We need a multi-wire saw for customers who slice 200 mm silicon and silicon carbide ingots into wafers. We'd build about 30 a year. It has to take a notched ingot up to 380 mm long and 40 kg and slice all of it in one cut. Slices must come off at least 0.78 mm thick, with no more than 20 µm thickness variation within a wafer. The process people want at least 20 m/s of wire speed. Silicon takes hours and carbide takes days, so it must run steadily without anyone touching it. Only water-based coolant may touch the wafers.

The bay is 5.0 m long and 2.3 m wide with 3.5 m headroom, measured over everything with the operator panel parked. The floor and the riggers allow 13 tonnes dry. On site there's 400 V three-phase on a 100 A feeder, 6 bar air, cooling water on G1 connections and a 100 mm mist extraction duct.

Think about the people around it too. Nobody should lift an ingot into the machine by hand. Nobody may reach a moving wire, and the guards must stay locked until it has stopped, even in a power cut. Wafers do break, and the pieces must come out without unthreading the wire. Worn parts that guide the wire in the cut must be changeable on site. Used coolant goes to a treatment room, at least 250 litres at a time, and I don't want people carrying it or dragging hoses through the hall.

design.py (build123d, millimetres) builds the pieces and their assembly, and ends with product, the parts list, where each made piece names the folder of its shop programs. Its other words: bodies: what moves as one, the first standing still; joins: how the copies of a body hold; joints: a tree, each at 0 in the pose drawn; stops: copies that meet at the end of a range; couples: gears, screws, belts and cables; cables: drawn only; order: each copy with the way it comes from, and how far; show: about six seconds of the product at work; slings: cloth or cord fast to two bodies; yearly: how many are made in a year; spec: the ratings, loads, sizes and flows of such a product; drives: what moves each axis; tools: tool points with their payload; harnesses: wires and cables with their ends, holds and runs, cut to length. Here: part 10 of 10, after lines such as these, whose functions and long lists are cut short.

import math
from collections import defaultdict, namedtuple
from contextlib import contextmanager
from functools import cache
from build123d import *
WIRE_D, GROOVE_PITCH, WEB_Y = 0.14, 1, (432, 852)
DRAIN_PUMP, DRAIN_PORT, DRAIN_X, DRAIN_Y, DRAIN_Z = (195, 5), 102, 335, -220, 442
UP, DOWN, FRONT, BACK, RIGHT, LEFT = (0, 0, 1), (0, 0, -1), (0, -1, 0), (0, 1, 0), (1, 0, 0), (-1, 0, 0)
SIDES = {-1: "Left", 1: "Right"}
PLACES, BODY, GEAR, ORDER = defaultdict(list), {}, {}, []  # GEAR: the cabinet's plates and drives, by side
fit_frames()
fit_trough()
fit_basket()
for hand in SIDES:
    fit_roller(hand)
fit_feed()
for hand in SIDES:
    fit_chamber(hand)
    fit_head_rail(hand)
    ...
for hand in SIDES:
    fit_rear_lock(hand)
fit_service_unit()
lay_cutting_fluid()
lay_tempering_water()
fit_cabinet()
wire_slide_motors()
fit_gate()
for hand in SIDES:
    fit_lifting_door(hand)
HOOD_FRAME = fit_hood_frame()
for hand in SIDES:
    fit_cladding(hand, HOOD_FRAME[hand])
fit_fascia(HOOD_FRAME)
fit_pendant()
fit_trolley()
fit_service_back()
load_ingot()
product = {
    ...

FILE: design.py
    "spec": {
        "grams": 11_100_000,  # dry
        "size": [4500, 2020, 3140],  # over pendant and handles
        "volts": 400, "watts": 52_000, "rpm": 1613, "bar": 4, "range_c": [20, 28], "wafer": 200,
        "wetted": [copy for copy in BODY if copy.startswith(("Roller coat", "Seal ring", "Nozzle", "Trough", "Basket", "Tank", "Mounting plate", "Clamp jaw"))],
        "meets": ["water-based coolant"],
        "flows": [{"of": "water", "bar": 1, "in": [DRAIN_PUMP[0], DRAIN_PUMP[1] - DRAIN_PORT + 10, DRAIN_Z], "out": [DRAIN_X + 290, DRAIN_Y, DRAIN_Z],
                   "open": {"drain valve": 90}, "shut": {"drain valve": 0}, "bore": 20}],
        # The full web at 30 N draws the rollers together; its bow pushes the work up
        "loads": [*[{"on": f"Roller core-{k}", "newtons": 2 * 30 * (WEB_Y[1] - WEB_Y[0]) / GROOVE_PITCH, "way": [-s, 0, 0]} for k, s in enumerate(SIDES, 1)],
                  {"on": "Mounting plate-1", "newtons": 3000, "way": UP}, {"in": "Supply pipe-1", "bar": 5}, {"in": "Nozzle pipe-1", "bar": 2}],
        "mates": [["Port bar-1", "G1/2"], ["Drain boss-1", "G1/2"], ["Drain valve body-1", "G1"]],
    },
}
